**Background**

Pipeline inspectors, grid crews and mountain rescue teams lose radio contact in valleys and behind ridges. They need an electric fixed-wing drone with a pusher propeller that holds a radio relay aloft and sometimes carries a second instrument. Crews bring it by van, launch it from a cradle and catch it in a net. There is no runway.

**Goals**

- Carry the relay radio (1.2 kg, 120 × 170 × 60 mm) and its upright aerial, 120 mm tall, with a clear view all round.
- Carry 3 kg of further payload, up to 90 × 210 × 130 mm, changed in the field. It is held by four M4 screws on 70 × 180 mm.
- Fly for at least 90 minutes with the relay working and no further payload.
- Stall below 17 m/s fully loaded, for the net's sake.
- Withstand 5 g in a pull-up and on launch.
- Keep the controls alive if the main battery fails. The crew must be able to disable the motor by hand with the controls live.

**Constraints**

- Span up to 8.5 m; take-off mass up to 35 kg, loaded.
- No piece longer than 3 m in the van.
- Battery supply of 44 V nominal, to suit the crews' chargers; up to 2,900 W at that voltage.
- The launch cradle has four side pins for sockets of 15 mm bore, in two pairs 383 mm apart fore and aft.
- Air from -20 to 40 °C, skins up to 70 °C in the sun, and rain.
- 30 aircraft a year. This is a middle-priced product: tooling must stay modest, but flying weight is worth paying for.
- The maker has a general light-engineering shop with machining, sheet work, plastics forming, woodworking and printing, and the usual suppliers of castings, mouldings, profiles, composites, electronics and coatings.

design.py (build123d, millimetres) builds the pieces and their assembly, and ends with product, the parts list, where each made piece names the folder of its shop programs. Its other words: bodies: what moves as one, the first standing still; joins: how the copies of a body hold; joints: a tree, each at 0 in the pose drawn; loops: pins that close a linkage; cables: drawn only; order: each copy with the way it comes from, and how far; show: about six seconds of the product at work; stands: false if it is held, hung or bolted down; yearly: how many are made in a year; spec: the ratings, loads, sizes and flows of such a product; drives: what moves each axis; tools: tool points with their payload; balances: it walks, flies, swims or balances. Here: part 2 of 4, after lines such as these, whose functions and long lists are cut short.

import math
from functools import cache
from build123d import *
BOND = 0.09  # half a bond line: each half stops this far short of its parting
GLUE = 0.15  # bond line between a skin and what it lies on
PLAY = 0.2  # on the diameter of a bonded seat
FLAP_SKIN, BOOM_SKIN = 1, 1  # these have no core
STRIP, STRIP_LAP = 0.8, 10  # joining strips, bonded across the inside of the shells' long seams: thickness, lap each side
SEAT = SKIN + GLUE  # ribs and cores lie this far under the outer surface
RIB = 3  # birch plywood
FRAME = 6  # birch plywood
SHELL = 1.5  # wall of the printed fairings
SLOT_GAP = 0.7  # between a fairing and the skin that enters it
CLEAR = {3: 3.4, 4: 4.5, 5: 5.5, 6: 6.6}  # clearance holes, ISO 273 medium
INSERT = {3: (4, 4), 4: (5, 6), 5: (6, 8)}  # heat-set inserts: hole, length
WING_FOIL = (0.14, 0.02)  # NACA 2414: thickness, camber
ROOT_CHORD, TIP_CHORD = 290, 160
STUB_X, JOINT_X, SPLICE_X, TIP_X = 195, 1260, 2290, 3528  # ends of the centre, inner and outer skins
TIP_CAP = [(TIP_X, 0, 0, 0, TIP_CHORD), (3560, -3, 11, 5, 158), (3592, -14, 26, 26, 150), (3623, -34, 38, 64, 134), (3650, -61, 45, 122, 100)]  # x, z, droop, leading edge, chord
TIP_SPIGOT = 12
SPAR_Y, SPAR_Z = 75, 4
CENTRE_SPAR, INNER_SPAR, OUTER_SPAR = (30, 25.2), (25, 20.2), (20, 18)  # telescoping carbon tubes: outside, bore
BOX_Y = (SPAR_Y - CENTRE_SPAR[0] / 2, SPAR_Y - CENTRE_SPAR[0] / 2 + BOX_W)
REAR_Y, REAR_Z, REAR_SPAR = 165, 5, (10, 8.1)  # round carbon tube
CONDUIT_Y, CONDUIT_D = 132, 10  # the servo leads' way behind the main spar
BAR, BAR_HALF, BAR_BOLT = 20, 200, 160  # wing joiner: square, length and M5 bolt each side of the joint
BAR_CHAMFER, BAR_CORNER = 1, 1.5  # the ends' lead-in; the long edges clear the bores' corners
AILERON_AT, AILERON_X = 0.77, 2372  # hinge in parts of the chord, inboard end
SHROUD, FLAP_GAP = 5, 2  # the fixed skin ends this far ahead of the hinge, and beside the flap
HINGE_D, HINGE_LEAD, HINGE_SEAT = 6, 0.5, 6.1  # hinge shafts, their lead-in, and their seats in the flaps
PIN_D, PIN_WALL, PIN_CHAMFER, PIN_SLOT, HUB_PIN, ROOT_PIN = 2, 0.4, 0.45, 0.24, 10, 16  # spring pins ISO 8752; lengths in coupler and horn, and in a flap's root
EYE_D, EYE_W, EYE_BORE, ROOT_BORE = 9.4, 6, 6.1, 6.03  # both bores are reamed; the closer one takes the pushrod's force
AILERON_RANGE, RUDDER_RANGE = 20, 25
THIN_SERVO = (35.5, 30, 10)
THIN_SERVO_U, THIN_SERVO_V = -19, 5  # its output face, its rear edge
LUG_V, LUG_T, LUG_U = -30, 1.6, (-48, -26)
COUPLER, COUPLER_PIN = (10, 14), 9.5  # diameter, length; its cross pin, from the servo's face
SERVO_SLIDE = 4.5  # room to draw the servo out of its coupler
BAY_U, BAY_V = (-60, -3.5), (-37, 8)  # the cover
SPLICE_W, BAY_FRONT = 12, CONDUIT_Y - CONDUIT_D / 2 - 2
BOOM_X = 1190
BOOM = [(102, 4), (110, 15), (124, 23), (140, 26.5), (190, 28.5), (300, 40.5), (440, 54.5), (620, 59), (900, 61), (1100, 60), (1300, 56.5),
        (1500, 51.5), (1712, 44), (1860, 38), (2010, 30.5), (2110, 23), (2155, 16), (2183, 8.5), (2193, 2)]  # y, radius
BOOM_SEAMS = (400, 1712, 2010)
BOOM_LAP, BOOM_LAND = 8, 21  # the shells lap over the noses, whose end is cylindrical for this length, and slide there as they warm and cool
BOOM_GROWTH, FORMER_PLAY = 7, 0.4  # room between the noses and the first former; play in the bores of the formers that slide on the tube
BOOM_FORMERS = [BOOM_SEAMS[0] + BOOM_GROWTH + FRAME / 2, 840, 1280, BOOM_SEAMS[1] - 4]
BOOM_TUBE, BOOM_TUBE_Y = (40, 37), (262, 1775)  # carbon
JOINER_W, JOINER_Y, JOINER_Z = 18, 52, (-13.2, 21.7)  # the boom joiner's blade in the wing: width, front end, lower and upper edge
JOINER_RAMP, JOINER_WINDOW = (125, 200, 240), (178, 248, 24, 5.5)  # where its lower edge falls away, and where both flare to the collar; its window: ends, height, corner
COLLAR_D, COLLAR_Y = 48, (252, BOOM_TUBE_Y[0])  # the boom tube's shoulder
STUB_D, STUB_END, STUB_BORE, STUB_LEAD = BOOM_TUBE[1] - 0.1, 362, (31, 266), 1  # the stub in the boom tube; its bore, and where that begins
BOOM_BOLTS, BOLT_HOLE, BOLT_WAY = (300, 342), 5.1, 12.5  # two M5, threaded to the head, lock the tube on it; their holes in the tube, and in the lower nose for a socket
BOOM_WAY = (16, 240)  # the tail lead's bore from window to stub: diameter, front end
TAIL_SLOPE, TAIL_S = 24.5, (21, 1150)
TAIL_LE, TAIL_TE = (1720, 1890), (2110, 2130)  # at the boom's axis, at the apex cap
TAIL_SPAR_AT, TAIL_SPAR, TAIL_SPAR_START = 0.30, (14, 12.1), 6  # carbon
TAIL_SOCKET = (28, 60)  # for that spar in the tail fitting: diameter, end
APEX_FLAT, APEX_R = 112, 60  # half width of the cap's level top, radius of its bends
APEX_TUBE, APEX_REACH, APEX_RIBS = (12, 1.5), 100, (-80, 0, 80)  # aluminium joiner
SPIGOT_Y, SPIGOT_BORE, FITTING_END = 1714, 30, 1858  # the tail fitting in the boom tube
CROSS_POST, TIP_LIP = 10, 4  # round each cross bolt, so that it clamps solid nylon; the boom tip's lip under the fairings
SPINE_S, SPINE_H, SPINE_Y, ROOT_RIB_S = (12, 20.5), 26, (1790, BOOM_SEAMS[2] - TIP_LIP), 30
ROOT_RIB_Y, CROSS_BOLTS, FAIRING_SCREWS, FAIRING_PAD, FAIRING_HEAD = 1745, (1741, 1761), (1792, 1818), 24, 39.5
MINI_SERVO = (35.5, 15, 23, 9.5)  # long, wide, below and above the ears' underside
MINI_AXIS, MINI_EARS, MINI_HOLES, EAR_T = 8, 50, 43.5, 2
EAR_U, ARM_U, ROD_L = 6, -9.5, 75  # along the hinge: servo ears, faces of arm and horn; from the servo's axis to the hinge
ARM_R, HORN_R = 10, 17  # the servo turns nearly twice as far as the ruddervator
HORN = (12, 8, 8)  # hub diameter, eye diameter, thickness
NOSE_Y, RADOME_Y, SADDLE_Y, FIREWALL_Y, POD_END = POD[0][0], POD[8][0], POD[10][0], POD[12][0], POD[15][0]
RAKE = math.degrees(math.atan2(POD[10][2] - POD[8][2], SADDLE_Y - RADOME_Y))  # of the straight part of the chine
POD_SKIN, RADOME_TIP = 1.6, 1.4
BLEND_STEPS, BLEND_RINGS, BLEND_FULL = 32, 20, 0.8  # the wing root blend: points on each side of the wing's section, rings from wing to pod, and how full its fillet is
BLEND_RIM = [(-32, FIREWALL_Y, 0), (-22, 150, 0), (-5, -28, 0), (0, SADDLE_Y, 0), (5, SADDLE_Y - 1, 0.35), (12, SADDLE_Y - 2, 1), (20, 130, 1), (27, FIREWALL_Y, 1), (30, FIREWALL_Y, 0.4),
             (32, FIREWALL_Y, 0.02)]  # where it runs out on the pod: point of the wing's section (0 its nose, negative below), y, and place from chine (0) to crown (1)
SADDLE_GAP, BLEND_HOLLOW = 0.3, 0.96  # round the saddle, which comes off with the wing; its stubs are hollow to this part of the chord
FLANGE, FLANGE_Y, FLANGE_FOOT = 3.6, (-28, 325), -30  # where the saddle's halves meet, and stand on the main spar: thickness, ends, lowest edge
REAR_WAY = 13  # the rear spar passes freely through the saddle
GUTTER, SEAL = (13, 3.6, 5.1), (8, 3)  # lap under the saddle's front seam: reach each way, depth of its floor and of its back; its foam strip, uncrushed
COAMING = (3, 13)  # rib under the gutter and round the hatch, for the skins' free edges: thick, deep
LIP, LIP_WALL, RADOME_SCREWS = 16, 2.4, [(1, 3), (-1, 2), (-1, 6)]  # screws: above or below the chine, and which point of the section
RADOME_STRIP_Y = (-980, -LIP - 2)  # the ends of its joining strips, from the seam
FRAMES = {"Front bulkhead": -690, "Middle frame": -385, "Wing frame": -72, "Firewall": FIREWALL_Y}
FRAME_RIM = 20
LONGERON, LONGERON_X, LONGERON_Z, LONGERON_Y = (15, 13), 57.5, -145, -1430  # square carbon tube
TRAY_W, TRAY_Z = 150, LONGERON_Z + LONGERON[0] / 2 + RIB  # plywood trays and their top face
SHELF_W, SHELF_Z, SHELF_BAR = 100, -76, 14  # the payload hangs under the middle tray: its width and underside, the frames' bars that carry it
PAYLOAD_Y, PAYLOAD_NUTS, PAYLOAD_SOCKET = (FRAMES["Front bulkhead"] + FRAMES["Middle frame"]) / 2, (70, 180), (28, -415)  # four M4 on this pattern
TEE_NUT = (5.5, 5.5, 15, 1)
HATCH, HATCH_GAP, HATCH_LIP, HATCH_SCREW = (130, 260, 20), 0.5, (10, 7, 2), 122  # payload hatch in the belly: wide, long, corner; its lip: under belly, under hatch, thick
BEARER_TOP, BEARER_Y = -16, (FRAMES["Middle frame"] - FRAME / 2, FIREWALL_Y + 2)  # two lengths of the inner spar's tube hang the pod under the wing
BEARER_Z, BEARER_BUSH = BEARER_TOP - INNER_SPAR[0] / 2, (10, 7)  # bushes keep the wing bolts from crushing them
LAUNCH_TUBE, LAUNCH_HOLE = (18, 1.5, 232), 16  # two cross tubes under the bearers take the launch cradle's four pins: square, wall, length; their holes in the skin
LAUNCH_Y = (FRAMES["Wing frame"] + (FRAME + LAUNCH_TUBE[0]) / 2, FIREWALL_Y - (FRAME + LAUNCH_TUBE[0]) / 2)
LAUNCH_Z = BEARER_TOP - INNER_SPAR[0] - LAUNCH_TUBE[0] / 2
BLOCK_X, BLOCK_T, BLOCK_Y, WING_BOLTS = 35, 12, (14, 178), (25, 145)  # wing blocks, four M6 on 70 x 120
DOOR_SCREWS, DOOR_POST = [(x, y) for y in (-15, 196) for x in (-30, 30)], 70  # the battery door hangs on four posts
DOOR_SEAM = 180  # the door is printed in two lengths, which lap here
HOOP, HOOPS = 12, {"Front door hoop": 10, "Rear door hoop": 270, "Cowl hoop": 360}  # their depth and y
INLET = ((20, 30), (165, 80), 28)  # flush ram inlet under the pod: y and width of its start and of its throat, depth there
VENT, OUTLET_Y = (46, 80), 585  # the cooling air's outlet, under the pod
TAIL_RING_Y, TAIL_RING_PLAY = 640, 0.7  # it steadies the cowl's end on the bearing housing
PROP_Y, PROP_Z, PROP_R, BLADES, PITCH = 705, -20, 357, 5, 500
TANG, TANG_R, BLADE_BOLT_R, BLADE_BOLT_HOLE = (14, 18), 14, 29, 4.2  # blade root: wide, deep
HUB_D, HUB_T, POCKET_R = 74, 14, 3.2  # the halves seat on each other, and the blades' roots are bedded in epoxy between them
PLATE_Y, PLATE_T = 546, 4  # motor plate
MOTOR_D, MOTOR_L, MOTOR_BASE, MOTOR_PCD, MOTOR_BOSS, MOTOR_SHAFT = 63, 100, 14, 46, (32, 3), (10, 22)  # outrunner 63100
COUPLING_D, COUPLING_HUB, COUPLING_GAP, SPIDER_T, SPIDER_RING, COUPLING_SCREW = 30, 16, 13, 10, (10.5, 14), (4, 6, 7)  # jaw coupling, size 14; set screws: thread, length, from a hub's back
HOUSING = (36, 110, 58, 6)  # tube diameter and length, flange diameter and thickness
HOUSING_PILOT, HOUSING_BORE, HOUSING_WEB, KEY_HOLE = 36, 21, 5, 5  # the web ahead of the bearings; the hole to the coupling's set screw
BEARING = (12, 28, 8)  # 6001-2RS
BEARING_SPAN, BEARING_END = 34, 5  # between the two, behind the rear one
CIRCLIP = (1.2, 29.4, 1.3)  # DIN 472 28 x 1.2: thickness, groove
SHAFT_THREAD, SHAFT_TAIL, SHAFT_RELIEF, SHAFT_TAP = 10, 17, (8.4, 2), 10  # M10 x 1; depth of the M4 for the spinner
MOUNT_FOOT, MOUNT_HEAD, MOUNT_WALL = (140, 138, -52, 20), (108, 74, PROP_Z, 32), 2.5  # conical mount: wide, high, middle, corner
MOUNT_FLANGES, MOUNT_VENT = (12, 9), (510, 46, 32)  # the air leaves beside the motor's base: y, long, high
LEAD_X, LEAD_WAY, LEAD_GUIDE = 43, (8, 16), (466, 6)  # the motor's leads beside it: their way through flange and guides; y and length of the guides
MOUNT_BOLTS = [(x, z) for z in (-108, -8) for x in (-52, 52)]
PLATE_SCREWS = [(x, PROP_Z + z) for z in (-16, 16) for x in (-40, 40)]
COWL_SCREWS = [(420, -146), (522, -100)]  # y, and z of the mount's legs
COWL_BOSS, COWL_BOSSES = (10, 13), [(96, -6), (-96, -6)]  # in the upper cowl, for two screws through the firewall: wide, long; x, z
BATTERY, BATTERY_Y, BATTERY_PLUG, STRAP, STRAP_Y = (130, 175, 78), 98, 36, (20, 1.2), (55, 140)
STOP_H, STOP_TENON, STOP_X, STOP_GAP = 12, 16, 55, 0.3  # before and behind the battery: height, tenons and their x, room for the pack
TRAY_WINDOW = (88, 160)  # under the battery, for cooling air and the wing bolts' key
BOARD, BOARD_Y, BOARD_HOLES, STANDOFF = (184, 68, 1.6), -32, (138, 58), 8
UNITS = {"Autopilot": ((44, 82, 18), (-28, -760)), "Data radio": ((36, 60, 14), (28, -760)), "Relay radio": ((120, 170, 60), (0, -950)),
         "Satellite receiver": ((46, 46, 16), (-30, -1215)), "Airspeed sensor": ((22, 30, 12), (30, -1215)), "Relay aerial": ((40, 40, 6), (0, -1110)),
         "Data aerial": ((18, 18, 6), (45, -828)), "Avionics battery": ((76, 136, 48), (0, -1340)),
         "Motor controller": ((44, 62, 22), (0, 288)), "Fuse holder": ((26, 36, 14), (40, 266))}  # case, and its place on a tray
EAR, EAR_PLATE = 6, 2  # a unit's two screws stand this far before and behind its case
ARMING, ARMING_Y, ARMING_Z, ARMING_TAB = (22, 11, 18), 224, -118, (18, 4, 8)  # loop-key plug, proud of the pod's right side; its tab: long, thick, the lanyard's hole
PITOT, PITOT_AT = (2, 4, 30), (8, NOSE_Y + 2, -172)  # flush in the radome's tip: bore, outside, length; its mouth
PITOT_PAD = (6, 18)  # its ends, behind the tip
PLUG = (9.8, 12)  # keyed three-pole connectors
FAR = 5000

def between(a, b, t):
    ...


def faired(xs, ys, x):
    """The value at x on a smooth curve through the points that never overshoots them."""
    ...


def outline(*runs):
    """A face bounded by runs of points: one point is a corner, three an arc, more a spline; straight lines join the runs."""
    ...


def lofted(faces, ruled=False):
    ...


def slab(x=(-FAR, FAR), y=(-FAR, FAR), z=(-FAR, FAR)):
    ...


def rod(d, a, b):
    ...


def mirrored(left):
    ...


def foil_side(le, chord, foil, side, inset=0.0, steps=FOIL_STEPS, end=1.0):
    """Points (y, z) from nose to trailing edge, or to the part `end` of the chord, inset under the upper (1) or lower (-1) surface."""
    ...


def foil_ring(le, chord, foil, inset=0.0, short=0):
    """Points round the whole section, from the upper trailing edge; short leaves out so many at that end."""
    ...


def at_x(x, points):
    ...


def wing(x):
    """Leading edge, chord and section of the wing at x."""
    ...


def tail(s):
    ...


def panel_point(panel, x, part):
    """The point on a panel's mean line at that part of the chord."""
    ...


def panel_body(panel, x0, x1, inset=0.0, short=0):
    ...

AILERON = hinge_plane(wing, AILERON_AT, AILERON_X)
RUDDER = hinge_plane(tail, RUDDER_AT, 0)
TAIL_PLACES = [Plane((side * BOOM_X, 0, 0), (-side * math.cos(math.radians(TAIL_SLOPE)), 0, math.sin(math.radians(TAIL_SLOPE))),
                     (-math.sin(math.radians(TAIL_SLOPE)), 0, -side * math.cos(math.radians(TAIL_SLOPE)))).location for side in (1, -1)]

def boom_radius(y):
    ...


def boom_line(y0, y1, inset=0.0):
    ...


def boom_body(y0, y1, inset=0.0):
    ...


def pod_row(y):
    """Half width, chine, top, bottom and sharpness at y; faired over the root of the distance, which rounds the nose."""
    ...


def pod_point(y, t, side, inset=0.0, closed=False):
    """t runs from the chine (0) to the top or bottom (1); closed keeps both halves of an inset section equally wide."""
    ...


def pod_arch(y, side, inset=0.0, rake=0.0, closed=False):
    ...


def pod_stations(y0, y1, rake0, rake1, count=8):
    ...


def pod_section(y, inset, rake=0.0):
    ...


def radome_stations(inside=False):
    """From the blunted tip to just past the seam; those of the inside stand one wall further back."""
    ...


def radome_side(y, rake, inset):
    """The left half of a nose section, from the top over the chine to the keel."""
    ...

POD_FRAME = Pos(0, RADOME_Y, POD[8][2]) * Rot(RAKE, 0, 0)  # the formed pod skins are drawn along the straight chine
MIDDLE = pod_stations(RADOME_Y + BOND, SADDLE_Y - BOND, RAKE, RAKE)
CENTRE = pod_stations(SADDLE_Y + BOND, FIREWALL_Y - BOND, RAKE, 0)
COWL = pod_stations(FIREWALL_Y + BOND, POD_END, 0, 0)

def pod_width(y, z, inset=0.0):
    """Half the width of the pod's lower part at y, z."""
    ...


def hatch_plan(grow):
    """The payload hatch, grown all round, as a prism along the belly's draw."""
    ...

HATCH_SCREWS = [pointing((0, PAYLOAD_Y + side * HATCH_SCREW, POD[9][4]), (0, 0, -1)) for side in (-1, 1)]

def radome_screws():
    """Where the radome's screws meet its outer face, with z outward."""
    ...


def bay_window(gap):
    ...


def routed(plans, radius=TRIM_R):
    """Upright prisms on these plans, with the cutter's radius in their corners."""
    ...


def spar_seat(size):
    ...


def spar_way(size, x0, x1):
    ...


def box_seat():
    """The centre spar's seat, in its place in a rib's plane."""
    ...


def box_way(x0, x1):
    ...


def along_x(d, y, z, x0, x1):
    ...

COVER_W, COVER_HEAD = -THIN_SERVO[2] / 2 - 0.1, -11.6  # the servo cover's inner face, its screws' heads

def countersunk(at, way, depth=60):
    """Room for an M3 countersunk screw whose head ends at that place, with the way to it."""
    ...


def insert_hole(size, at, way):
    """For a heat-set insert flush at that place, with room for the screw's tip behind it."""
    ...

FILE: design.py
@cache
def make_servo_bay(hand=1):
    """Splices the inner and outer skins, ends the spars, and holds the aileron's servo."""
    if hand < 0:
        return mirrored(make_servo_bay(1))
    x0, x1, (long, wide, thick), on_hinge = SPLICE_X - SPLICE_W / 2, SPLICE_X + SPLICE_W / 2, THIN_SERVO, AILERON.location
    pockets = [slab((BAY_U[0] - PLAY, BAY_U[1] + PLAY), (BAY_V[0] - PLAY, BAY_V[1] + PLAY), (-30, COVER_W)),
               slab((THIN_SERVO_U - long - SERVO_SLIDE, THIN_SERVO_U + PLAY), (THIN_SERVO_V - wide - PLAY, THIN_SERVO_V + PLAY), (-30, thick / 2 + 0.1)),
               slab((THIN_SERVO_U, BAY_U[1] + PLAY), (-COUPLER[0] / 2 - 0.6, COUPLER[0] / 2 + 0.6), (-30, 0)),
               along_x(COUPLER[0] + 1.2, 0, 0, THIN_SERVO_U, BAY_U[1] + PLAY), along_x(HINGE_D + 1, 0, 0, THIN_SERVO_U, 0),
               slab((sum(LUG_U) / 2 - 3, sum(LUG_U) / 2 + 3), (LUG_V - 10, LUG_V + 6), (-30, 3)),
               slab((LUG_U[0] - 4, LUG_U[1] - 6), (LUG_V - 18, LUG_V - 6), (-7, 3)), slab(x=(-FLAP_GAP - 0.1, 100)),
               *[slab((u - 4 - SERVO_SLIDE, u + 4.4), (LUG_V - 4.4, LUG_V + 6), (-30, LUG_T / 2)) for u in LUG_U],
               *[insert_hole(3, (u, LUG_V, LUG_T / 2), (0, 0, -1)) for u in LUG_U]]
    with BuildPart() as bay:
        add(panel_body(wing, x0, AILERON_X + 5, SEAT, 1))
        add(slab((x1, FAR), (-10, BAY_FRONT)), mode=Mode.SUBTRACT)
        add(spar_way(INNER_SPAR[0], x0, x1), mode=Mode.SUBTRACT)
        add([along_x(REAR_SPAR[0] + PLAY, REAR_Y, REAR_Z, x0, x1), along_x(CONDUIT_D, CONDUIT_Y, SPAR_Z, x0, AILERON_X + LUG_U[0])], mode=Mode.SUBTRACT)
        for pocket in pockets:
            add(on_hinge * pocket, mode=Mode.SUBTRACT)
    return bay.part


@cache
def make_servo_cover(hand=1):
    if hand < 0:
        return mirrored(make_servo_cover(1))
    on_hinge = AILERON.location
    with BuildPart() as cover:
        add(on_hinge * slab(BAY_U, BAY_V, (-30, COVER_W)))
        add([on_hinge * rod(8, (u, LUG_V, COVER_W), (u, LUG_V, -LUG_T / 2)) for u in LUG_U])
        add(panel_body(wing, SPLICE_X, AILERON_X + 5), mode=Mode.INTERSECT)
        add(routed([bay_window(0)]), mode=Mode.INTERSECT)
        add(on_hinge * along_x(COUPLER[0] + 3.2, 0, 0, THIN_SERVO_U, BAY_U[1] - 1), mode=Mode.SUBTRACT)
        add([on_hinge * countersunk((u, LUG_V, COVER_HEAD), (0, 0, -1)) for u in LUG_U], mode=Mode.SUBTRACT)
    return cover.part


@cache
def make_tip_cap(hand=1):
    if hand < 0:
        return mirrored(make_tip_cap(1))
    ring = lambda x, z, droop, le, chord, inset=0, short=0: Pos(x, 0, z) * Rot(0, droop, 0) * outline(at_x(0, foil_ring(le, chord, WING_FOIL, inset, short)))
    first, last = (TIP_X + 3, *TIP_CAP[0][1:]), [between(a, b, 0.9) for a, b in zip(*TIP_CAP[-2:])]
    with BuildPart() as cap:
        add(panel_body(wing, TIP_X - TIP_SPIGOT, TIP_X + 1, SEAT, 4))
        loft([ring(*row) for row in TIP_CAP])
        loft([ring(*row, SHELL + 0.3, 2) for row in (first, *TIP_CAP[1:-1], last)], mode=Mode.SUBTRACT)
        add(panel_body(wing, TIP_X - TIP_SPIGOT - 1, TIP_X + 5, SEAT + SHELL, 5), mode=Mode.SUBTRACT)
    return cap.part


def make_joiner_bar():
    """Solid square bar that enters both wing sections."""
    with BuildPart() as bar:
        Box(2 * BAR_HALF, BAR, BAR)
        chamfer([e for face in bar.faces().filter_by(Axis.X) for e in face.edges()], BAR_CHAMFER)
        with BuildSketch(Plane.YZ) as corners:
            Rectangle(BAR, BAR)
            chamfer(corners.vertices(), BAR_CORNER)
        extrude(amount=BAR_HALF, both=True, mode=Mode.INTERSECT)
        with Locations((-BAR_BOLT, 0), (BAR_BOLT, 0)):
            Hole(5 / 2)  # M5
    return bar.part


BLOCK_TAP = 12  # depth of the M6 threads
BLOCK_OUTLINE = [(BLOCK_Y[0], BEARER_TOP), (BLOCK_Y[1], BEARER_TOP), (BLOCK_Y[1], 15), (BOX_Y[1] + 5, 23), (BOX_Y[0] - 5, 23), (BLOCK_Y[0], 6)]


def make_wing_block():
    """Takes both spars, and is bolted to one of the pod's bearers."""
    seat = box_seat()
    with BuildPart() as block:
        with BuildSketch() as plan:
            Polygon(*BLOCK_OUTLINE, align=None)
            fillet(plan.vertices(), 3)
            add(seat, mode=Mode.SUBTRACT)
            with Locations((REAR_Y, REAR_Z)):
                Circle((REAR_SPAR[0] + PLAY) / 2, mode=Mode.SUBTRACT)
            with Locations((CONDUIT_Y, SPAR_Z)):
                Circle(CONDUIT_D / 2, mode=Mode.SUBTRACT)
        extrude(amount=BLOCK_T / 2, both=True)
        for y in WING_BOLTS:
            add([rod(6, (y, BEARER_TOP, 0), (y, BEARER_TOP + BLOCK_TAP, 0)), rod(5, (y, BEARER_TOP, 0), (y, BEARER_TOP + BLOCK_TAP + 4, 0))], mode=Mode.SUBTRACT)
    return block.part


# ======== Booms

JOINER_OUTLINE = [(COLLAR_Y[0], -COLLAR_D / 2), (JOINER_RAMP[2], -JOINER_Z[1]), (JOINER_RAMP[1], -JOINER_Z[1]), (JOINER_RAMP[0], JOINER_Z[0]), (JOINER_Y, JOINER_Z[0]),
                  (JOINER_Y, JOINER_Z[1]), (JOINER_RAMP[2], JOINER_Z[1]), (COLLAR_Y[0], COLLAR_D / 2)]


def joiner_window():
    y0, y1, high, corner = JOINER_WINDOW
    window = Face.make_rect(y1 - y0, high)
    return Pos((y0 + y1) / 2, 0) * window.fillet_2d(corner, window.vertices())


def make_boom_joiner():
    """One piece of aluminium from the centre spar, which its blade closes round, to the stub in the boom tube."""
    seat, window, collar, stub = box_seat(), joiner_window(), COLLAR_D / 2, STUB_D / 2
    with BuildPart() as joiner:
        with BuildSketch(Plane.YZ):
            Polygon(*JOINER_OUTLINE[::-1], align=None)
            add([seat, window], mode=Mode.SUBTRACT)
            with Locations((REAR_Y, REAR_Z)):
                Circle((REAR_SPAR[0] + PLAY) / 2, mode=Mode.SUBTRACT)
            with Locations((CONDUIT_Y, SPAR_Z)):
                Circle(CONDUIT_D / 2, mode=Mode.SUBTRACT)
        extrude(amount=JOINER_W / 2, both=True)
        add(rod(COLLAR_D, (0, 0, 0), (0, STUB_END, 0)), mode=Mode.INTERSECT)
        with BuildSketch():
            Polygon((0, COLLAR_Y[0]), (collar, COLLAR_Y[0]), (collar, COLLAR_Y[1]), (stub, COLLAR_Y[1]), (stub, STUB_END - STUB_LEAD), (stub - STUB_LEAD, STUB_END), (0, STUB_END), align=None)
        revolve(axis=Axis.Y)
        add([rod(d, (0, y, 0), (0, STUB_END, 0)) for d, y in (STUB_BORE, BOOM_WAY)], mode=Mode.SUBTRACT)
        with Locations(*[(0, y) for y in BOOM_BOLTS]):
            Hole(5 / 2)  # M5, in both walls
    return joiner.part


def make_boom_nose(side):
    """The boom's front cone, above (1) or below the wing; a saddle inside rests on the joiner's collar, and the shells slide on its cylindrical end."""
    y0, y1, saddle, seat = BOOM[0][0], BOOM_SEAMS[0] - BOOM_LAND, COLLAR_Y[0] + 2, (COLLAR_D + PLAY) / 2
    outer, inner = boom_line(y0, y1), boom_line(saddle + 6, y1, SHELL)
    land = [[(line[-1][0], BOOM_SEAMS[0])] for line in (outer, inner)]
    profile = outline([(0, y0)], outer, *land, inner[::-1], [(seat, saddle + 6)], [(seat, saddle)], boom_line(BOOM[2][0], saddle, SHELL)[::-1], [(0, BOOM[2][0])])
    with BuildPart() as nose:
        revolve(Rot(0, side * 90, 0) * profile, Axis.Y)
        split(bisect_by=Plane.XY.offset(side * BOND), keep=Keep.TOP if side > 0 else Keep.BOTTOM)
        add(panel_body(wing, -70, 70, -SLOT_GAP), mode=Mode.SUBTRACT)
        add(slab(y=(ROOT_CHORD - 1, ROOT_CHORD + SLOT_GAP), z=(-2, 2)), mode=Mode.SUBTRACT)
        if side < 0:
            add([rod(BOLT_WAY, (0, y, 0), (0, y, -60)) for y in BOOM_BOLTS], mode=Mode.SUBTRACT)  # for the boom's bolts
    return nose.part


BOOM_STRIP_Y = (BOOM_FORMERS[0] + FRAME / 2 + PLAY, BOOM_FORMERS[-1] - FRAME / 2 - PLAY)


def make_boom_former(y):
    """All are bonded to the shells; the last is bonded to the tube too, and the others slide on it. The middle ones are notched for the joining strips."""
    radius = min(boom_radius(y + step) for step in (-FRAME / 2, FRAME / 2)) - BOOM_SKIN - GLUE
    rim = radius - BOOM_TUBE[0] / 2
    with BuildPart() as former:
        with BuildSketch():
            Circle(radius)
            if BOOM_STRIP_Y[0] < y < BOOM_STRIP_Y[1]:
                Rectangle(2 * radius + 2, 2 * (STRIP_LAP + PLAY), mode=Mode.SUBTRACT)
                Circle(radius - STRIP - GLUE)
            Circle((BOOM_TUBE[0] + (PLAY if y == BOOM_FORMERS[-1] else FORMER_PLAY)) / 2, mode=Mode.SUBTRACT)
            with PolarLocations(radius - rim / 2, 6):
                Circle(round(rim / 2 - 6), mode=Mode.SUBTRACT)
        extrude(amount=FRAME / 2, both=True)
    return former.part


def make_boom_strip():
    """Both shells lap on it, at the boom's side."""
    arc = lambda r, y: [(math.sqrt(r * r - z * z), y, z) for z in (-STRIP_LAP, 0, STRIP_LAP)]
    with BuildPart() as strip:
        loft([outline(arc(*outer), arc(*inner)[::-1]) for outer, inner in zip(*(boom_line(*BOOM_STRIP_Y, BOOM_SKIN + GLUE + more) for more in (0, STRIP)))])
    return strip.part


# ======== Tail

SERVO_V = -ROD_L  # the ruddervator servo's axis lies one pushrod ahead of the hinge
SERVO_MID = SERVO_V + MINI_AXIS - MINI_SERVO[0] / 2
EAR_SCREWS = [SERVO_MID - MINI_HOLES / 2, SERVO_MID + MINI_HOLES / 2]


def on_tail_spar(s):
    return panel_point(tail, s, TAIL_SPAR_AT)


def make_tail_fitting():
    """Plugs into the boom tube, and carries the tail's spar, root rib, servo and inner hinge."""
    (long, wide, *_), on_hinge, shoulder = MINI_SERVO, RUDDER.location, BOOM_TUBE_Y[1]
    with BuildPart() as root_rib:
        add(panel_body(tail, SPINE_S[1] - 0.2, ROOT_RIB_S, SEAT))
        add(slab(y=(ROOT_RIB_Y, SPINE_Y[1])), mode=Mode.INTERSECT)
    with BuildPart() as fitting:
        add(rod(BOOM_TUBE[1] - PLAY, (0, SPIGOT_Y, 0), (0, shoulder, 0)))
        chamfer(fitting.edges().sort_by(Axis.Y)[0], 1)
        add(rod(BOOM_TUBE[0], (0, shoulder, 0), (0, FITTING_END, 0)))
        add([slab(SPINE_S, SPINE_Y, (-SPINE_H / 2, SPINE_H / 2)), root_rib.part])
        add([rod(9, (0, y, -FAIRING_PAD), (0, y, FAIRING_PAD)) for y in FAIRING_SCREWS])
        add(rod(SPIGOT_BORE, (0, SPIGOT_Y + PLUG[1], 0), (0, FITTING_END, 0)), mode=Mode.SUBTRACT)
        add([rod(CROSS_POST, (0, y, -SPIGOT_BORE / 2 - 1), (0, y, SPIGOT_BORE / 2 + 1)) for y in CROSS_BOLTS])
        add(rod(TAIL_SOCKET[0], on_tail_spar(TAIL_SPAR_START - 2), on_tail_spar(TAIL_SOCKET[1])))
        add([on_hinge * slab((EAR_U, 16), (SERVO_MID - MINI_EARS / 2 - 2, SERVO_MID + MINI_EARS / 2 + 2), (-10.5, 10.5)), on_hinge * along_x(HORN[0], 0, 0, ARM_U + HORN[2] + 0.3, 16)])
        add(rod(TAIL_SPAR[0] + PLAY, on_tail_spar(TAIL_SPAR_START), on_tail_spar(70)), mode=Mode.SUBTRACT)
        add(on_hinge * slab((-10, 50), (SERVO_MID - long / 2 - PLAY, SERVO_MID + long / 2 + PLAY), (-wide / 2 - PLAY, wide / 2 + PLAY)), mode=Mode.SUBTRACT)
        add([on_hinge * along_x(ROOT_BORE, 0, 0, -10, 50), *(on_hinge * along_x(2.3, v, 0, EAR_U, EAR_U + 10) for v in EAR_SCREWS)], mode=Mode.SUBTRACT)
        add([*(rod(CLEAR[4], (0, y, -30), (0, y, 30)) for y in CROSS_BOLTS), rod(PLUG[0] + PLAY, (0, SPIGOT_Y, 0), (0, SPIGOT_Y + PLUG[1], 0))], mode=Mode.SUBTRACT)
        add([insert_hole(3, (0, y, side * FAIRING_PAD), (0, 0, side)) for y in FAIRING_SCREWS for side in (1, -1)], mode=Mode.SUBTRACT)
    return fitting.part


def tail_slot():
    return panel_body(tail, TAIL_S[0] - 2, 60, -SLOT_GAP)


def make_tail_fairing(side):
    """Half of the boom round the tail's root; it comes off for the servo and its linkage."""
    y0, y1 = BOOM_SEAMS[1] + BOND, BOOM_SEAMS[2] - BOND
    with BuildPart() as room:
        add(boom_body(y0 - 1, y1 + 1, SHELL))
        add([rod(11, (0, y, side * FAIRING_PAD), (0, y, side * 60)) for y in FAIRING_SCREWS], mode=Mode.SUBTRACT)
    with BuildPart() as fairing:
        add(boom_body(y0, y1))
        add([room.part, slab(z=(side * BOND, -side * 100)), tail_slot()], mode=Mode.SUBTRACT)
        add([countersunk((0, y, side * FAIRING_HEAD), (0, 0, side)) for y in FAIRING_SCREWS], mode=Mode.SUBTRACT)
    return fairing.part


def make_boom_tip():
    """Its front wall is bonded to the tail fitting's spine, so that both fairings lift off its lip."""
    y0, end = BOOM_SEAMS[2] + BOND, BOOM[-1][0]
    lip, front = boom_radius(y0) - SHELL - GLUE, SPINE_Y[1] + BOND
    with BuildPart() as tip:
        add([boom_body(y0, end), rod(2 * lip, (0, front, 0), (0, y0 + 1, 0))])
        add([boom_body(y0 + 3, end - 5, SHELL), rod(2 * (lip - SHELL), (0, front + 2, 0), (0, y0 + 4, 0)), rod(lip, (-lip / 4, front, 0), (-lip / 4, y0, 0)), tail_slot()], mode=Mode.SUBTRACT)
        add(slab((TAIL_S[0] - 2, 60), (TAIL_TE[0] - 2, TAIL_TE[0] + 1.5), (-1.9, 1.9)), mode=Mode.SUBTRACT)
    return tip.part


def make_horn():
    """Pinned on the ruddervator's hinge shaft."""
    hub, eye, thick = HORN
    with BuildPart() as horn:
        with BuildSketch():
            Circle(hub / 2)
            with Locations((0, HORN_R)):
                Circle(eye / 2)
            lean = math.asin((hub - eye) / 2 / HORN_R)
            flank = [(r * math.cos(lean), y + r * math.sin(lean)) for r, y in ((hub / 2, 0), (eye / 2, HORN_R))]
            Polygon(*flank, *[(-x, y) for x, y in flank[::-1]], align=None)
            Circle(ROOT_BORE / 2, mode=Mode.SUBTRACT)
            with Locations((0, HORN_R)):
                Circle(3 / 2, mode=Mode.SUBTRACT)  # M3
        extrude(amount=thick)
        add(along_x(PIN_D, 0, thick / 2, -hub, hub), mode=Mode.SUBTRACT)
    return horn.part


LINK_L = math.hypot(ROD_L, HORN_R - ARM_R)


def linkage(angle):
    """How far the servo's arm turns, and the pushrod on it, when the ruddervator turns by that angle."""
    v, w = ROD_L - HORN_R * math.sin(math.radians(angle)), HORN_R * math.cos(math.radians(angle))
    reach = math.hypot(v, w)
    arm = math.atan2(w, v) + math.acos((ARM_R ** 2 + reach ** 2 - LINK_L ** 2) / (2 * ARM_R * reach))
    slope = math.atan2(w - ARM_R * math.sin(arm), v - ARM_R * math.cos(arm)) - math.atan2(HORN_R - ARM_R, ROD_L)
    return math.degrees(arm) - 90, math.degrees(slope - arm) + 90


ARM_RANGE, ROD_RANGE = (sorted(round(v, 1) for v in ends) for ends in zip(linkage(-RUDDER_RANGE), linkage(RUDDER_RANGE)))


APEX_END = (TAIL_PLACES[0] * Pos(TAIL_S[1] + BOND, 0, 0)).position
APEX_Z = APEX_END.Z + (APEX_END.X - APEX_FLAT) * math.tan(math.radians(TAIL_SLOPE))
APEX_CORNER = (TAIL_PLACES[0] * Pos(on_tail_spar((BOOM_X - APEX_FLAT) / math.cos(math.radians(TAIL_SLOPE))))).position
APEX_TUBE_END = (TAIL_PLACES[0] * Pos(on_tail_spar(TAIL_S[1] - APEX_REACH))).position


def apex_path(end, corner):
    with BuildLine(Plane.XY) as path:
        FilletPolyline(end, corner, (-corner.X, corner.Y, corner.Z), (-end.X, end.Y, end.Z), radius=APEX_R)
    return path.wire()


def make_apex_cap(front):
    """The cap is parted along its joiner tube, which both halves cradle."""
    path = apex_path(APEX_END, Vector(APEX_FLAT, 0, APEX_Z))
    ring = lambda inset, short: TAIL_PLACES[0] * outline(at_x(TAIL_S[1] + BOND, foil_ring(*tail(TAIL_S[1]), inset, short)))
    with BuildPart() as room:
        sweep(ring(SHELL, 2), path)
        add([slab((x - 1.5, x + 1.5)) for x in APEX_RIBS], mode=Mode.SUBTRACT)
    with BuildPart() as cap:
        sweep(ring(0, 0), path)
        add(room.part, mode=Mode.SUBTRACT)
        add(along_x(APEX_TUBE[0] + PLAY, APEX_CORNER.Y, APEX_Z, APEX_RIBS[0] - 2, APEX_RIBS[-1] + 2), mode=Mode.SUBTRACT)
        add(slab(y=(APEX_CORNER.Y - 0.05 if front else APEX_CORNER.Y + 0.05, FAR if front else 0)), mode=Mode.SUBTRACT)
    return cap.part


def make_apex_joiner():
    """Bent tube that enters both tail spars."""
    path = apex_path(APEX_TUBE_END, APEX_CORNER)
    with BuildPart() as joiner:
        with BuildSketch(Plane(APEX_TUBE_END, z_dir=APEX_CORNER - APEX_TUBE_END)):
            Circle(APEX_TUBE[0] / 2)
            Circle(APEX_TUBE[0] / 2 - APEX_TUBE[1], mode=Mode.SUBTRACT)
        sweep(path=path)
    return joiner.part


# ======== Pod

def pod_half(stations, side, inset=0.0):
    """The pod above or below the chine; a room (inset) runs 1 past the chine."""
    sections = []
    for y, rake in stations:
        arch, past = pod_arch(y, side, inset, rake), Vector(0, math.tan(math.radians(rake)), -1) * side * bool(inset)
        sections.append(outline([arch[0] + past, *arch[1:-1], arch[-1] + past]))
    return lofted(sections)


def longer(stations):
    return pod_stations(stations[0][0] - 1, stations[-1][0] + 1, stations[0][1], stations[-1][1])


def blend_line(k, y, z, inset):
    """One line of the wing root blend. It leaves the wing's section along the span, and comes to lie on the pod's top, tangent to both; its last two points run past the saddle's edge."""
    places = [j / 16 for j in range(17)]
    t = faired([pod_point(y, place, 1, inset).Z for place in places], places, z)
    ks, *rim = zip(*BLEND_RIM)
    rim_y, rim_t = (faired(ks, column, k) for column in rim)
    reach, line = STUB_X + 2 - pod_point(y, t, 1, inset).X, []
    for s in (j / BLEND_RINGS for j in range(BLEND_RINGS + 3)):
        spread, off = s * s * (1 + BLEND_FULL * (1 - s)), max(1 - s, 0) ** 2 * (1 + BLEND_FULL * s)
        line.append(pod_point(between(y, rim_y, spread), between(t, rim_t, spread), 1, inset) + Vector(reach * off, 0, 0))
    return line


def blend_surface(inset=0.0):
    upper, lower = (foil_side(*wing(STUB_X), side, inset, BLEND_STEPS, BLEND_HOLLOW if inset else 1)[1:] for side in (1, -1))
    lines = [blend_line(BLEND_STEPS - j, y, z, inset) for j, (y, z) in enumerate([*upper[::-1], (inset, 0), *lower])]
    return Shell.make_loft([Wire([Edge.make_spline(list(ring), parameters=list(range(len(ring)))), Edge.make_line(ring[-1], ring[0])]) for ring in zip(*lines)])


def under_blend(inset=0.0):
    """What the blend covers of the left half of the saddle's place."""
    sections = []
    for y, rake in pod_stations(SADDLE_Y + SADDLE_GAP, FIREWALL_Y - SADDLE_GAP, RAKE, 0):
        chine, lean = pod_row(y)[1] + SADDLE_GAP, math.tan(math.radians(rake))
        sections.append(outline(*([(x, y - high * lean, chine + high)] for x, high in ((BOND, 0), (STUB_X - BOND, 0), (STUB_X - BOND, 80), (BOND, 80)))))
    return min(lofted(sections).split(blend_surface(inset), keep=Keep.ALL), key=lambda part: part.center().Z)


@cache
def make_saddle_half(hand=1):
    """The pod's top over the wing and the wing's root, in one smooth blend. The halves are bonded flange to flange, and their end walls to the wing's ribs."""
    if hand < 0:
        return mirrored(make_saddle_half(1))
    (front, rear), ends = FLANGE_Y, SPAR_Z + 10
    with BuildPart() as flange:
        with BuildSketch(Plane.YZ):
            Polygon((front, 60), (front, ends), (BOX_Y[0] - 10, FLANGE_FOOT), (BOX_Y[1] + 10, FLANGE_FOOT), (REAR_Y + 15, FLANGE_FOOT + 8), (rear, ends), (rear, 60), align=None)
            with Locations((SPAR_Y / 3, 12), (REAR_Y + 70, 12)):
                SlotOverall(40, 16, mode=Mode.SUBTRACT)
        extrude(amount=BOND + FLANGE)
    with BuildPart() as half:
        add(under_blend())
        add(under_blend(SHELL).cut(flange.part, slab(x=(STUB_X - BOND - SHELL, FAR))), mode=Mode.SUBTRACT)
        add([box_way(-1, JOINT_X), along_x(REAR_WAY, REAR_Y, REAR_Z, -1, JOINT_X), along_x(CONDUIT_D, CONDUIT_Y, SPAR_Z, BLOCK_X, JOINT_X)], mode=Mode.SUBTRACT)
    return half.part


def pod_band(stations, side, outer, inner):
    """What lies between two depths under the pod's top or bottom."""
    return lofted([outline(pod_arch(y, side, outer, rake), pod_arch(y, side, inner, rake)[::-1]) for y, rake in stations])


def make_gutter():
    """Bonded under the pod top's rear edge; it laps under the saddle, and leads what passes the seam down both sides, clear of the board."""
    reach, floor, back = GUTTER
    steps = [(-reach, POD_SKIN + GLUE), (-2, POD_SKIN + GLUE), (-1, floor), (reach, floor)]
    with BuildPart() as gutter:
        loft([outline(pod_arch(SADDLE_Y + y, 1, depth, RAKE), pod_arch(SADDLE_Y + y, 1, back, RAKE)[::-1]) for y, depth in steps], ruled=True)
        add(pod_band([(SADDLE_Y - y, RAKE) for y in (reach / 2 + COAMING[0], reach / 2)], 1, floor, back + COAMING[1]))
    return gutter.part

def make_saddle_seal():
    """Stuck on the gutter's floor; the saddle squeezes it by three tenths."""
    (wide, thick), (reach, floor, _) = SEAL, GUTTER
    with BuildPart() as seal:
        add(pod_band([(SADDLE_Y + reach - 1 - y, RAKE) for y in (wide, 0)], 1, floor - thick, floor - 0.02))
    return seal.part


def make_payload_hatch():
    with BuildPart() as hatch:
        add(pod_band(MIDDLE, -1, 0, POD_SKIN))
        add(POD_FRAME * hatch_plan(0), mode=Mode.INTERSECT)
        with Locations(*HATCH_SCREWS):
            Cylinder(CLEAR[3] / 2, 10, mode=Mode.SUBTRACT)
    return hatch.part


HATCH_INSERT = POD_SKIN + GLUE + 0.2  # under the belly's outer face


def make_hatch_lip():
    """Bonded round the belly's opening; the hatch is screwed to it."""
    (beyond, inside, thick), under = HATCH_LIP, POD_SKIN + GLUE
    with BuildPart() as room:
        add(pod_band(MIDDLE, -1, under + thick, under + 2 * COAMING[1]))
        add(POD_FRAME * hatch_plan(beyond - COAMING[0]), mode=Mode.INTERSECT)
    with BuildPart() as lip:
        add(pod_band(MIDDLE, -1, under, under + thick + COAMING[1]))
        add(POD_FRAME * hatch_plan(beyond), mode=Mode.INTERSECT)
        add(room.part, mode=Mode.SUBTRACT)
        add(POD_FRAME * hatch_plan(-inside), mode=Mode.SUBTRACT)
        add([place * rod(10, (0, 0, -HATCH_INSERT), (0, 0, -HATCH_INSERT - 8)) for place in HATCH_SCREWS])
        add([place * rod(INSERT[3][0], (0, 0, 0), (0, 0, -12)) for place in HATCH_SCREWS], mode=Mode.SUBTRACT)
    return lip.part


def make_launch_tube():
    """The cradle's pins enter its ends through the skin; it lies against a frame and under both bearers."""
    size, wall, length = LAUNCH_TUBE
    with BuildPart() as tube:
        with BuildSketch(Plane.YZ):
            Rectangle(size, size)
            Rectangle(size - 2 * wall, size - 2 * wall, mode=Mode.SUBTRACT)
        extrude(amount=length / 2, both=True)
    return tube.part


def make_radome_strip(side):
    """The radome's halves lap on it, along their crown (1) or their keel."""
    with BuildPart() as strip:
        add(POD_FRAME.inverse() * pod_band(radome_stations()[5:], side, POD_SKIN + GLUE, POD_SKIN + GLUE + STRIP))
        add(slab((-STRIP_LAP, STRIP_LAP), RADOME_STRIP_Y), mode=Mode.INTERSECT)
    return strip.part


CHINE_STRIP_Y = [(FRAMES[name] + way * (FRAME / 2 + 1) - RADOME_Y) / math.cos(math.radians(RAKE)) for name, way in (("Front bulkhead", 1), ("Wing frame", -1))]
CHINE_SEAT, CHINE_KNEE = POD_SKIN + GLUE, 0.4  # the chine strips lie this far under the outer surface, and bend this far below the seam


def pod_room(inset):
    """The inside of pod top and belly, in their coordinates."""
    down = -CHINE_KNEE * Plane(POD_FRAME).z_dir
    return POD_FRAME.inverse() * lofted([outline(pod_arch(y, 1, inset, rake), [p + down for p in pod_arch(y, -1, inset, rake)[::-1]]) for y, rake in MIDDLE])


@cache
def make_chine_strip(hand=1):
    """Pod top and belly lap on it."""
    if hand < 0:
        return mirrored(make_chine_strip(1))
    with BuildPart() as strip:
        add(pod_room(CHINE_SEAT))
        add(slab((0, FAR), CHINE_STRIP_Y, (-STRIP_LAP, STRIP_LAP)), mode=Mode.INTERSECT)
        add(pod_room(CHINE_SEAT + STRIP), mode=Mode.SUBTRACT)
    return strip.part


def vent(y):
    with BuildPart() as cut:
        with BuildSketch(Plane.XY.offset(PROP_Z - 25)):
            with Locations((0, y)):
                SlotOverall(VENT[1], VENT[0], rotation=90)
        extrude(amount=-250)
    return cut.part


def make_hoop(name):
    """Bonded into the door or the lower cowl, whose tall sides it keeps from fluttering."""
    y = HOOPS[name] + FRAME / 2
    plane, stations = Plane.XZ.offset(-y), longer(CENTRE if y < FIREWALL_Y else COWL)
    outer, inner = (plane.to_local_coords(section(pod_half(stations, -1, SHELL + inset), plane).face()) for inset in (GLUE, HOOP))
    with BuildPart() as hoop:
        with BuildSketch():
            add(outer)
            add(inner, mode=Mode.SUBTRACT)
            with Locations((0, pod_row(y)[1] - 2)):
                Rectangle(400, 10, align=(Align.CENTER, Align.MIN), mode=Mode.SUBTRACT)
        extrude(amount=FRAME / 2, both=True)
    return hoop.part


DOOR_PAD = TRAY_Z - RIB - DOOR_POST
SCREW_SEAT = 8  # from a pad's face to the head of its countersunk screw


def inlet(wall=0.0):
    """The ramp of the flush inlet, which ends open under its lip; with wall, the outside of its duct."""
    (y0, w0), (y1, w1), deep = INLET
    keel, past = pod_row(y0)[3], 0 if wall else 1
    end = lambda y, wide, z: outline(*([(x * (wide / 2 + wall), y, h)] for x, h in ((-1, keel - 10), (1, keel - 10), (1, z + wall), (-1, z + wall))))
    return lofted([end(y0 - wall, w0, keel - 0.5), end(y1 + past, w1, keel + deep)], True)


ARMING_X = -pod_width(ARMING_Y, ARMING_Z - ARMING[1] / 2 - 2, SHELL + 1)
ARMING_PLACE = Plane((ARMING_X, ARMING_Y, ARMING_Z), (0, 1, 0), (1, 0, 0)).location  # where plug and socket meet; z points inward


@cache
def door_shell():
    with BuildPart() as room:
        add(pod_half(longer(CENTRE), -1, SHELL))
        add([inlet(SHELL), *(rod(12, (x, y, DOOR_PAD), (x, y, -260)) for x, y in DOOR_SCREWS)], mode=Mode.SUBTRACT)
    with BuildPart() as door:
        add(pod_half(CENTRE, -1))
        add(room.part, mode=Mode.SUBTRACT)
        add(inlet(), mode=Mode.SUBTRACT)
        add([countersunk((x, y, DOOR_PAD - SCREW_SEAT), (0, 0, -1)) for x, y in DOOR_SCREWS], mode=Mode.SUBTRACT)
        with BuildSketch(Plane.YZ):
            with Locations((LAUNCH_Y[1], LAUNCH_Z)):
                Circle(LAUNCH_HOLE / 2)
        extrude(amount=200, both=True, mode=Mode.SUBTRACT)
        with BuildSketch(Plane(ARMING_PLACE)):
            RectangleRounded(ARMING[0] + 3, ARMING[1] + 3, 2)
        extrude(amount=-30, mode=Mode.SUBTRACT)
    return door.part


def make_battery_door(front=True):
    """The door's front length, or its tail, which has the lap."""
    lap = [(-STRIP_LAP, SHELL + GLUE, 2 * SHELL), (BOND, SHELL + GLUE, 2 * SHELL), (1, SHELL / 2, 2 * SHELL), (2, SHELL / 2, 2 * SHELL), (6, SHELL / 2, SHELL / 2 + 0.3)]
    with BuildPart() as door:
        add(door_shell())
        add(slab(y=(DOOR_SEAM - BOND, FAR) if front else (-FAR, DOOR_SEAM + BOND)), mode=Mode.SUBTRACT)
        if not front:
            band = lofted([outline(pod_arch(DOOR_SEAM + y, -1, outer), pod_arch(DOOR_SEAM + y, -1, inner)[::-1]) for y, outer, inner in lap], True)
            add(band.cut(slab(z=(pod_row(DOOR_SEAM)[1] - 2, FAR))))
    return door.part


def make_cowl(side):
    """The pod's tail, white above (1) and dark below. For the motor, the lower half drops off and the upper slides aft with the tail ring."""
    outlet, (wide, long), front = vent(OUTLET_Y), COWL_BOSS, FIREWALL_Y + FRAME / 2
    with BuildPart() as room:
        add(pod_half(longer(COWL), side, SHELL))
        if side < 0:
            add([rod(12, (0, y, z), (0, y, -260)) for y, z in COWL_SCREWS], mode=Mode.SUBTRACT)
        else:
            add([slab((x - wide / 2, x + wide / 2), (front, front + long), (z - wide / 2, 50)) for x, z in COWL_BOSSES], mode=Mode.SUBTRACT)
    with BuildPart() as cowl:
        add(pod_half(COWL, side))
        add(room.part, mode=Mode.SUBTRACT)
        if side < 0:
            add([outlet, *(countersunk((0, y, z - SCREW_SEAT), (0, 0, -1)) for y, z in COWL_SCREWS)], mode=Mode.SUBTRACT)
        else:
            add([insert_hole(4, (x, front, z), (0, -1, 0)) for x, z in COWL_BOSSES], mode=Mode.SUBTRACT)
    return cowl.part


def make_radome_lip():
    """Bonded into the pod's front; the radome slides over it and is screwed to it."""
    def band(inset, more=0):
        seam = pod_section(RADOME_Y, inset, RAKE)
        return lofted([Pos(0, -LIP - more, 0) * pod_section(RADOME_Y, inset + 0.15, RAKE), seam, pod_section(RADOME_Y + LIP + more, inset, RAKE)], True)
    outer = POD_SKIN + GLUE
    with BuildPart() as room:
        add(band(outer + LIP_WALL, 1))
        for place in radome_screws():
            add(Pos(place.position) * Rot(RAKE, 0, 0) * Solid.make_cylinder(11.5, 4 * LIP, Plane((0, -2 * LIP, 0), z_dir=(0, 1, 0))), mode=Mode.SUBTRACT)
    with BuildPart() as lip:
        add(band(outer))
        add(room.part, mode=Mode.SUBTRACT)
        add([place * rod(INSERT[3][0], (0, 0, 0), (0, 0, -10.2)) for place in radome_screws()], mode=Mode.SUBTRACT)
    return lip.part


def make_probe_pad():
    """Bonded into the tip of the left radome half; it holds the airspeed probe against its hose's pull."""
    with BuildPart() as pad:
        loft([outline(*radome_side(NOSE_Y + between(*PITOT_PAD, k / 6), 0, RADOME_TIP + GLUE)) for k in range(7)])
        add(rod(PITOT[1] + PLAY, PITOT_AT, Vector(PITOT_AT) + Vector(0, PITOT[2], 0)), mode=Mode.SUBTRACT)
    return pad.part


def frame_outline(y, inset):
    """In a frame's plane: the smaller of the pod's sections at its two faces, above and below the chine."""
    halves = []
    for side in (1, -1):
        arches = [pod_arch(y + step, side, inset, 0, True) for step in (-FRAME / 2, FRAME / 2)]
        width, chine, crown = min(arch[0].X for arch in arches), pod_row(y)[1], side * min(side * arch[8].Z for arch in arches)
        arch = arches[1]
        halves.append([(p.X * width / arch[0].X, between(chine, crown, (p.Z - arch[0].Z) / (arch[8].Z - arch[0].Z))) for p in arch[::side]])
    return outline(*halves)


def make_frame(name):
    """The firewall's one window sends all the cooling air into the motor mount."""
    y = FRAMES[name]
    borne, bearer_seat = y > BEARER_Y[0], spar_seat(INNER_SPAR[0])
    rim, window, seat = frame_outline(y, SHELL + 0.55 if name == "Firewall" else POD_SKIN + GLUE), frame_outline(y, FRAME_RIM), spar_seat(LONGERON[0])
    with BuildSketch() as opening:
        add(window)
        with Locations((0, LONGERON_Z)):
            Rectangle(400, LONGERON[0] + 14, mode=Mode.SUBTRACT)
        if name in ("Front bulkhead", "Middle frame"):
            with Locations((0, SHELF_Z)):
                Rectangle(400, SHELF_BAR, align=(Align.CENTER, Align.MAX), mode=Mode.SUBTRACT)
        if borne:
            with Locations((0, BEARER_TOP - INNER_SPAR[0] - 10)):
                Rectangle(400, 100, align=(Align.CENTER, Align.MIN), mode=Mode.SUBTRACT)
        if name == "Firewall":
            with Locations((0, LONGERON_Z + 55)):
                RectangleRounded(84, 76, 12, mode=Mode.INTERSECT)
    under_strips = frame_outline(y, CHINE_SEAT + STRIP + GLUE)
    with BuildPart() as frame:
        with BuildSketch():
            add(rim)
            if name == "Middle frame":
                with Locations((0, pod_row(y)[1])):
                    Rectangle(400, 2 * STRIP_LAP + 1, mode=Mode.SUBTRACT)
                add(under_strips)
            add(opening.sketch, mode=Mode.SUBTRACT)
            with Locations((-LONGERON_X, LONGERON_Z), (LONGERON_X, LONGERON_Z)):
                add(seat, mode=Mode.SUBTRACT)
            if borne:
                with Locations((-BLOCK_X, BEARER_Z), (BLOCK_X, BEARER_Z)):
                    add(bearer_seat, mode=Mode.SUBTRACT)
            if name == "Firewall":
                with Locations(*MOUNT_BOLTS):
                    Circle(CLEAR[5] / 2, mode=Mode.SUBTRACT)
                with Locations(*COWL_BOSSES):
                    Circle(CLEAR[4] / 2, mode=Mode.SUBTRACT)
        extrude(amount=FRAME / 2, both=True)
    return frame.part


def make_tail_ring():
    rim = frame_outline(TAIL_RING_Y, SHELL + GLUE)
    with BuildPart() as ring:
        with BuildSketch():
            add(rim)
            with Locations((0, PROP_Z)):
                Circle((HOUSING[0] + TAIL_RING_PLAY) / 2, mode=Mode.SUBTRACT)
                with PolarLocations(29, 6):
                    Circle(6, mode=Mode.SUBTRACT)
        extrude(amount=FRAME / 2, both=True)
    return ring.part


def make_bearer_bush():
    with BuildPart() as bush:
        Cylinder(BEARER_BUSH[0] / 2, INNER_SPAR[0])
        Hole(BEARER_BUSH[1] / 2)
    return bush.part


BAY_Y = (FRAMES["Wing frame"] + FRAME / 2, FIREWALL_Y - FRAME / 2)
STOP_Y = [BATTERY_Y + side * (BATTERY[1] / 2 + STOP_GAP + FRAME / 2) for side in (-1, 1)]


def make_battery_stop():
    """Tenoned into the tray; it takes the pack's weight at launch and recovery."""
    with BuildPart() as stop:
        with BuildSketch():
            Rectangle(2 * STOP_X + STOP_TENON, STOP_H, align=(Align.CENTER, Align.MIN))
            with Locations((-STOP_X, 0), (STOP_X, 0)):
                Rectangle(STOP_TENON, RIB - PLAY, align=(Align.CENTER, Align.MAX))
        extrude(amount=FRAME / 2, both=True)
    return stop.part


def unit_screws(name):
    (_, long, _), (x, y) = UNITS[name]
    return [(x, y - long / 2 - EAR), (x, y + long / 2 + EAR)]


BOARD_SCREWS = [(i * BOARD_HOLES[0] / 2, BOARD_Y + j * BOARD_HOLES[1] / 2) for j in (-1, 1) for i in (-1, 1)]
TRAYS = {"Nose tray": (LONGERON_Y, FRAMES["Front bulkhead"] - FRAME / 2), "Battery tray": BAY_Y}


def make_tray(name):
    y0, y1 = TRAYS[name]
    holes = [spot for spot in (*(s for unit in UNITS for s in unit_screws(unit)), *BOARD_SCREWS, *DOOR_SCREWS) if y0 < spot[1] < y1]
    with BuildPart() as tray:
        with BuildSketch():
            with Locations((0, (y0 + y1) / 2)):
                RectangleRounded(TRAY_W, y1 - y0 - PLAY, 4)
            with Locations(*holes):
                Circle(CLEAR[3] / 2, mode=Mode.SUBTRACT)
            if name == "Battery tray":
                with Locations(*[(side * (BATTERY[0] + STRAP[1]) / 2, y) for side in (1, -1) for y in STRAP_Y]):
                    Rectangle(3, STRAP[0] + 2, mode=Mode.SUBTRACT)
                with Locations((0, BATTERY_Y)):
                    RectangleRounded(*TRAY_WINDOW, 8, mode=Mode.SUBTRACT)
                with Locations(*[(x, y) for x in (-STOP_X, STOP_X) for y in STOP_Y]):
                    Rectangle(STOP_TENON + PLAY, FRAME + PLAY, mode=Mode.SUBTRACT)
        extrude(amount=RIB / 2, both=True)
    return tray.part


PAYLOAD_SPOTS = [(i * PAYLOAD_NUTS[0] / 2, PAYLOAD_Y + j * PAYLOAD_NUTS[1] / 2) for j in (-1, 1) for i in (-1, 1)]


def make_middle_tray():
    """Lies on the bars of two frames. The payload is screwed under it through the hatch, and the leads pass above it."""
    with BuildPart() as tray:
        with BuildSketch():
            with Locations((0, PAYLOAD_Y)):
                RectangleRounded(SHELF_W, FRAMES["Middle frame"] - FRAMES["Front bulkhead"] + FRAME, 2)
                RectangleRounded(40, 130, 15, mode=Mode.SUBTRACT)
            with Locations(*PAYLOAD_SPOTS):
                Circle(TEE_NUT[0] / 2, mode=Mode.SUBTRACT)
            with Locations(PAYLOAD_SOCKET):
                Circle((PLUG[0] + PLAY) / 2, mode=Mode.SUBTRACT)
        extrude(amount=FRAME / 2, both=True)
    return tray.part


def make_arming_holder():
    """Bonded on the tray; it brings the arming socket out to the door's side."""
    (wide, deep, long), wall, foot = ARMING, 2, 28 - TRAY_W / 2
    with BuildPart() as holder:
        with BuildSketch(Plane.XZ.offset(-ARMING_Y)):
            top, low = ARMING_Z + deep / 2 + wall, ARMING_Z - deep / 2 - wall
            Polygon((ARMING_X, low), (-TRAY_W / 2 - 8, TRAY_Z), (foot, TRAY_Z), (foot, TRAY_Z + wall), (-TRAY_W / 2, low), (ARMING_X + long, low), (ARMING_X + long, top), (ARMING_X, top), align=None)
        extrude(amount=wide / 2 + wall, both=True)
        with Locations(ARMING_PLACE):
            Box(wide + PLAY, deep + PLAY, 2 * long + 2, mode=Mode.SUBTRACT)
    return holder.part


# ======== Power unit; the round pieces have their z along the shaft, from the motor plate's rear face

SHAFT_Y = PLATE_Y + PLATE_T
BEARING_Z = [HOUSING[1] - BEARING_END - 2 * BEARING[2] - BEARING_SPAN, HOUSING[1] - BEARING_END - BEARING[2]]
CIRCLIP_Z = HOUSING[1] - BEARING_END
PROP_AT = PROP_Y - SHAFT_Y
THREAD_Z = (PROP_AT + HUB_T - 2, PROP_AT + HUB_T - 2 + SHAFT_TAIL)
MOTOR_END = MOTOR_SHAFT[1] - PLATE_T
SHAFT_START = MOTOR_END + COUPLING_GAP
COUPLING_Z = (MOTOR_END - COUPLING_HUB, SHAFT_START + COUPLING_HUB)
MOTOR_KEY_Z = (MOTOR_END - COUPLING_HUB / 2, SHAFT_START + COUPLING_HUB / 2)
MOTOR_SCREWS = [tuple(place.position)[:2] for place in PolarLocations(MOTOR_PCD / 2, 4, 45)]
BLADE_BOLTS = [tuple(place.position)[:2] for place in PolarLocations(BLADE_BOLT_R, BLADES, -90)]
BALANCE_SPOTS = [(-x, -y) for x, y in BLADE_BOLTS]


def turned(*corners):
    """A section (radius, z) to revolve about z."""
    return outline(*([(r, 0, z)] for r, z in corners))


def mount_section(y, inset=0.0):
    y0 = FIREWALL_Y + FRAME / 2
    wide, high, middle, corner = (between(a, b, (y - y0) / (PLATE_Y - y0)) for a, b in zip(MOUNT_FOOT, MOUNT_HEAD))
    face = Face.make_rect(wide - 2 * inset, high - 2 * inset)
    return Plane.XZ.offset(-y) * Pos(0, middle) * face.fillet_2d(corner - inset, face.vertices())


def make_motor_mount():
    """Cone from the firewall to the motor plate, and the duct that leads the cooling air along the motor. The motor's leads pass notches in its head, and a guide each side keeps them off the bell."""
    y0, y1, (foot, head) = FIREWALL_Y + FRAME / 2, PLATE_Y, MOUNT_FLANGES
    (wide, high), (guide, long) = LEAD_WAY, LEAD_GUIDE
    with BuildPart() as mount:
        loft([mount_section(y0), mount_section(y1)], ruled=True)
        add([rod(12, (0, y, z), (0, y, PROP_Z - 20)) for y, z in COWL_SCREWS])
        loft([mount_section(y0 + foot, MOUNT_WALL), mount_section(y1 - head, MOUNT_WALL)], ruled=True, mode=Mode.SUBTRACT)
        with BuildSketch(Plane.XZ.offset(-y0)):
            with Locations((0, MOUNT_FOOT[2])):
                RectangleRounded(84, MOUNT_FOOT[1] - 24, 12)
        extrude(amount=-foot - 1, mode=Mode.SUBTRACT)
        add(rod(MOTOR_D + 2, (0, y1, PROP_Z), (0, y1 - head - 1, PROP_Z)), mode=Mode.SUBTRACT)
        with BuildSketch(Plane.YZ):
            with Locations((MOUNT_VENT[0], PROP_Z)):
                SlotOverall(*MOUNT_VENT[1:])
        extrude(amount=MOUNT_FOOT[0], both=True, mode=Mode.SUBTRACT)
        with BuildSketch(Plane.XZ.offset(-y1)):
            with Locations((0, PROP_Z)):
                RectangleRounded(2 * LEAD_X + wide, high, 3)
        extrude(amount=head + 1, mode=Mode.SUBTRACT)
        with BuildSketch(Plane.XZ.offset(-guide)):
            with Locations((0, PROP_Z)):
                Rectangle(mount_section(guide, 1).bounding_box().size.X, high + 6)
                Rectangle(2 * LEAD_X - wide - 6, high + 6, mode=Mode.SUBTRACT)
                with GridLocations(2 * LEAD_X, 0, 2, 1):
                    RectangleRounded(wide, high, 3, mode=Mode.SUBTRACT)
        extrude(amount=long / 2, both=True)
        add([insert_hole(5, (x, y0, z), (0, -1, 0)) for x, z in MOUNT_BOLTS], mode=Mode.SUBTRACT)
        add([rod(INSERT[4][0], (x, y1, z), (x, y1 - head + 1.5, z)) for x, z in PLATE_SCREWS], mode=Mode.SUBTRACT)
        add([insert_hole(3, (0, y, z), (0, 0, -1)) for y, z in COWL_SCREWS], mode=Mode.SUBTRACT)
    return mount.part


def make_motor_plate():
    with BuildPart() as plate:
        with BuildSketch():
            RectangleRounded(MOUNT_HEAD[0], MOUNT_HEAD[1], MOUNT_HEAD[3])
            Circle((HOUSING_PILOT + PLAY) / 2, mode=Mode.SUBTRACT)
            with Locations(*MOTOR_SCREWS, *[(x, z - PROP_Z) for x, z in PLATE_SCREWS]):
                Circle(CLEAR[4] / 2, mode=Mode.SUBTRACT)
        extrude(amount=PLATE_T / 2, both=True)
    return plate.part


PILOT_Z, BOSS_SEAT, EDGE = 0.2 - PLATE_T, (MOTOR_BOSS[0] + 0.05, BEARING_Z[0] - HOUSING_WEB), 0.5


def make_bearing_housing():
    """Centres the motor, encloses the coupling and carries both bearings; its shoulder takes the thrust."""
    (tube, length, flange, thick), pilot, seat, groove = HOUSING, HOUSING_PILOT / 2, BEARING[1] / 2, CIRCLIP[1] / 2
    with BuildPart() as housing:
        revolve(turned((BOSS_SEAT[0] / 2 + EDGE, PILOT_Z), (pilot - EDGE, PILOT_Z), (pilot, PILOT_Z + EDGE), (pilot, 0), (flange / 2, 0), (flange / 2, thick), (tube / 2, thick),
                       (tube / 2, length - EDGE), (tube / 2 - EDGE, length), (seat + EDGE, length), (seat, length - EDGE), (seat, CIRCLIP_Z + CIRCLIP[2]), (groove, CIRCLIP_Z + CIRCLIP[2]),
                       (groove, CIRCLIP_Z), (seat, CIRCLIP_Z), (seat, BEARING_Z[0]), (HOUSING_BORE / 2, BEARING_Z[0]), (HOUSING_BORE / 2, BOSS_SEAT[1]), (BOSS_SEAT[0] / 2, BOSS_SEAT[1]),
                       (BOSS_SEAT[0] / 2, PILOT_Z + EDGE)), Axis.Z)
        with Locations(*MOTOR_SCREWS):
            Hole(CLEAR[4] / 2)
        add(along_x(KEY_HOLE, 0, COUPLING_Z[1] - COUPLING_SCREW[2], -tube, 0), mode=Mode.SUBTRACT)
    return housing.part


def key_seat(size, length, z, low, high):
    """The seat of a round-ended key, along z, from y = low to high."""
    with BuildPart() as key:
        with BuildSketch(Plane.XZ.offset(-high)):
            with Locations((0, z)):
                SlotOverall(length, size, rotation=90)
        extrude(amount=high - low)
    return key.part
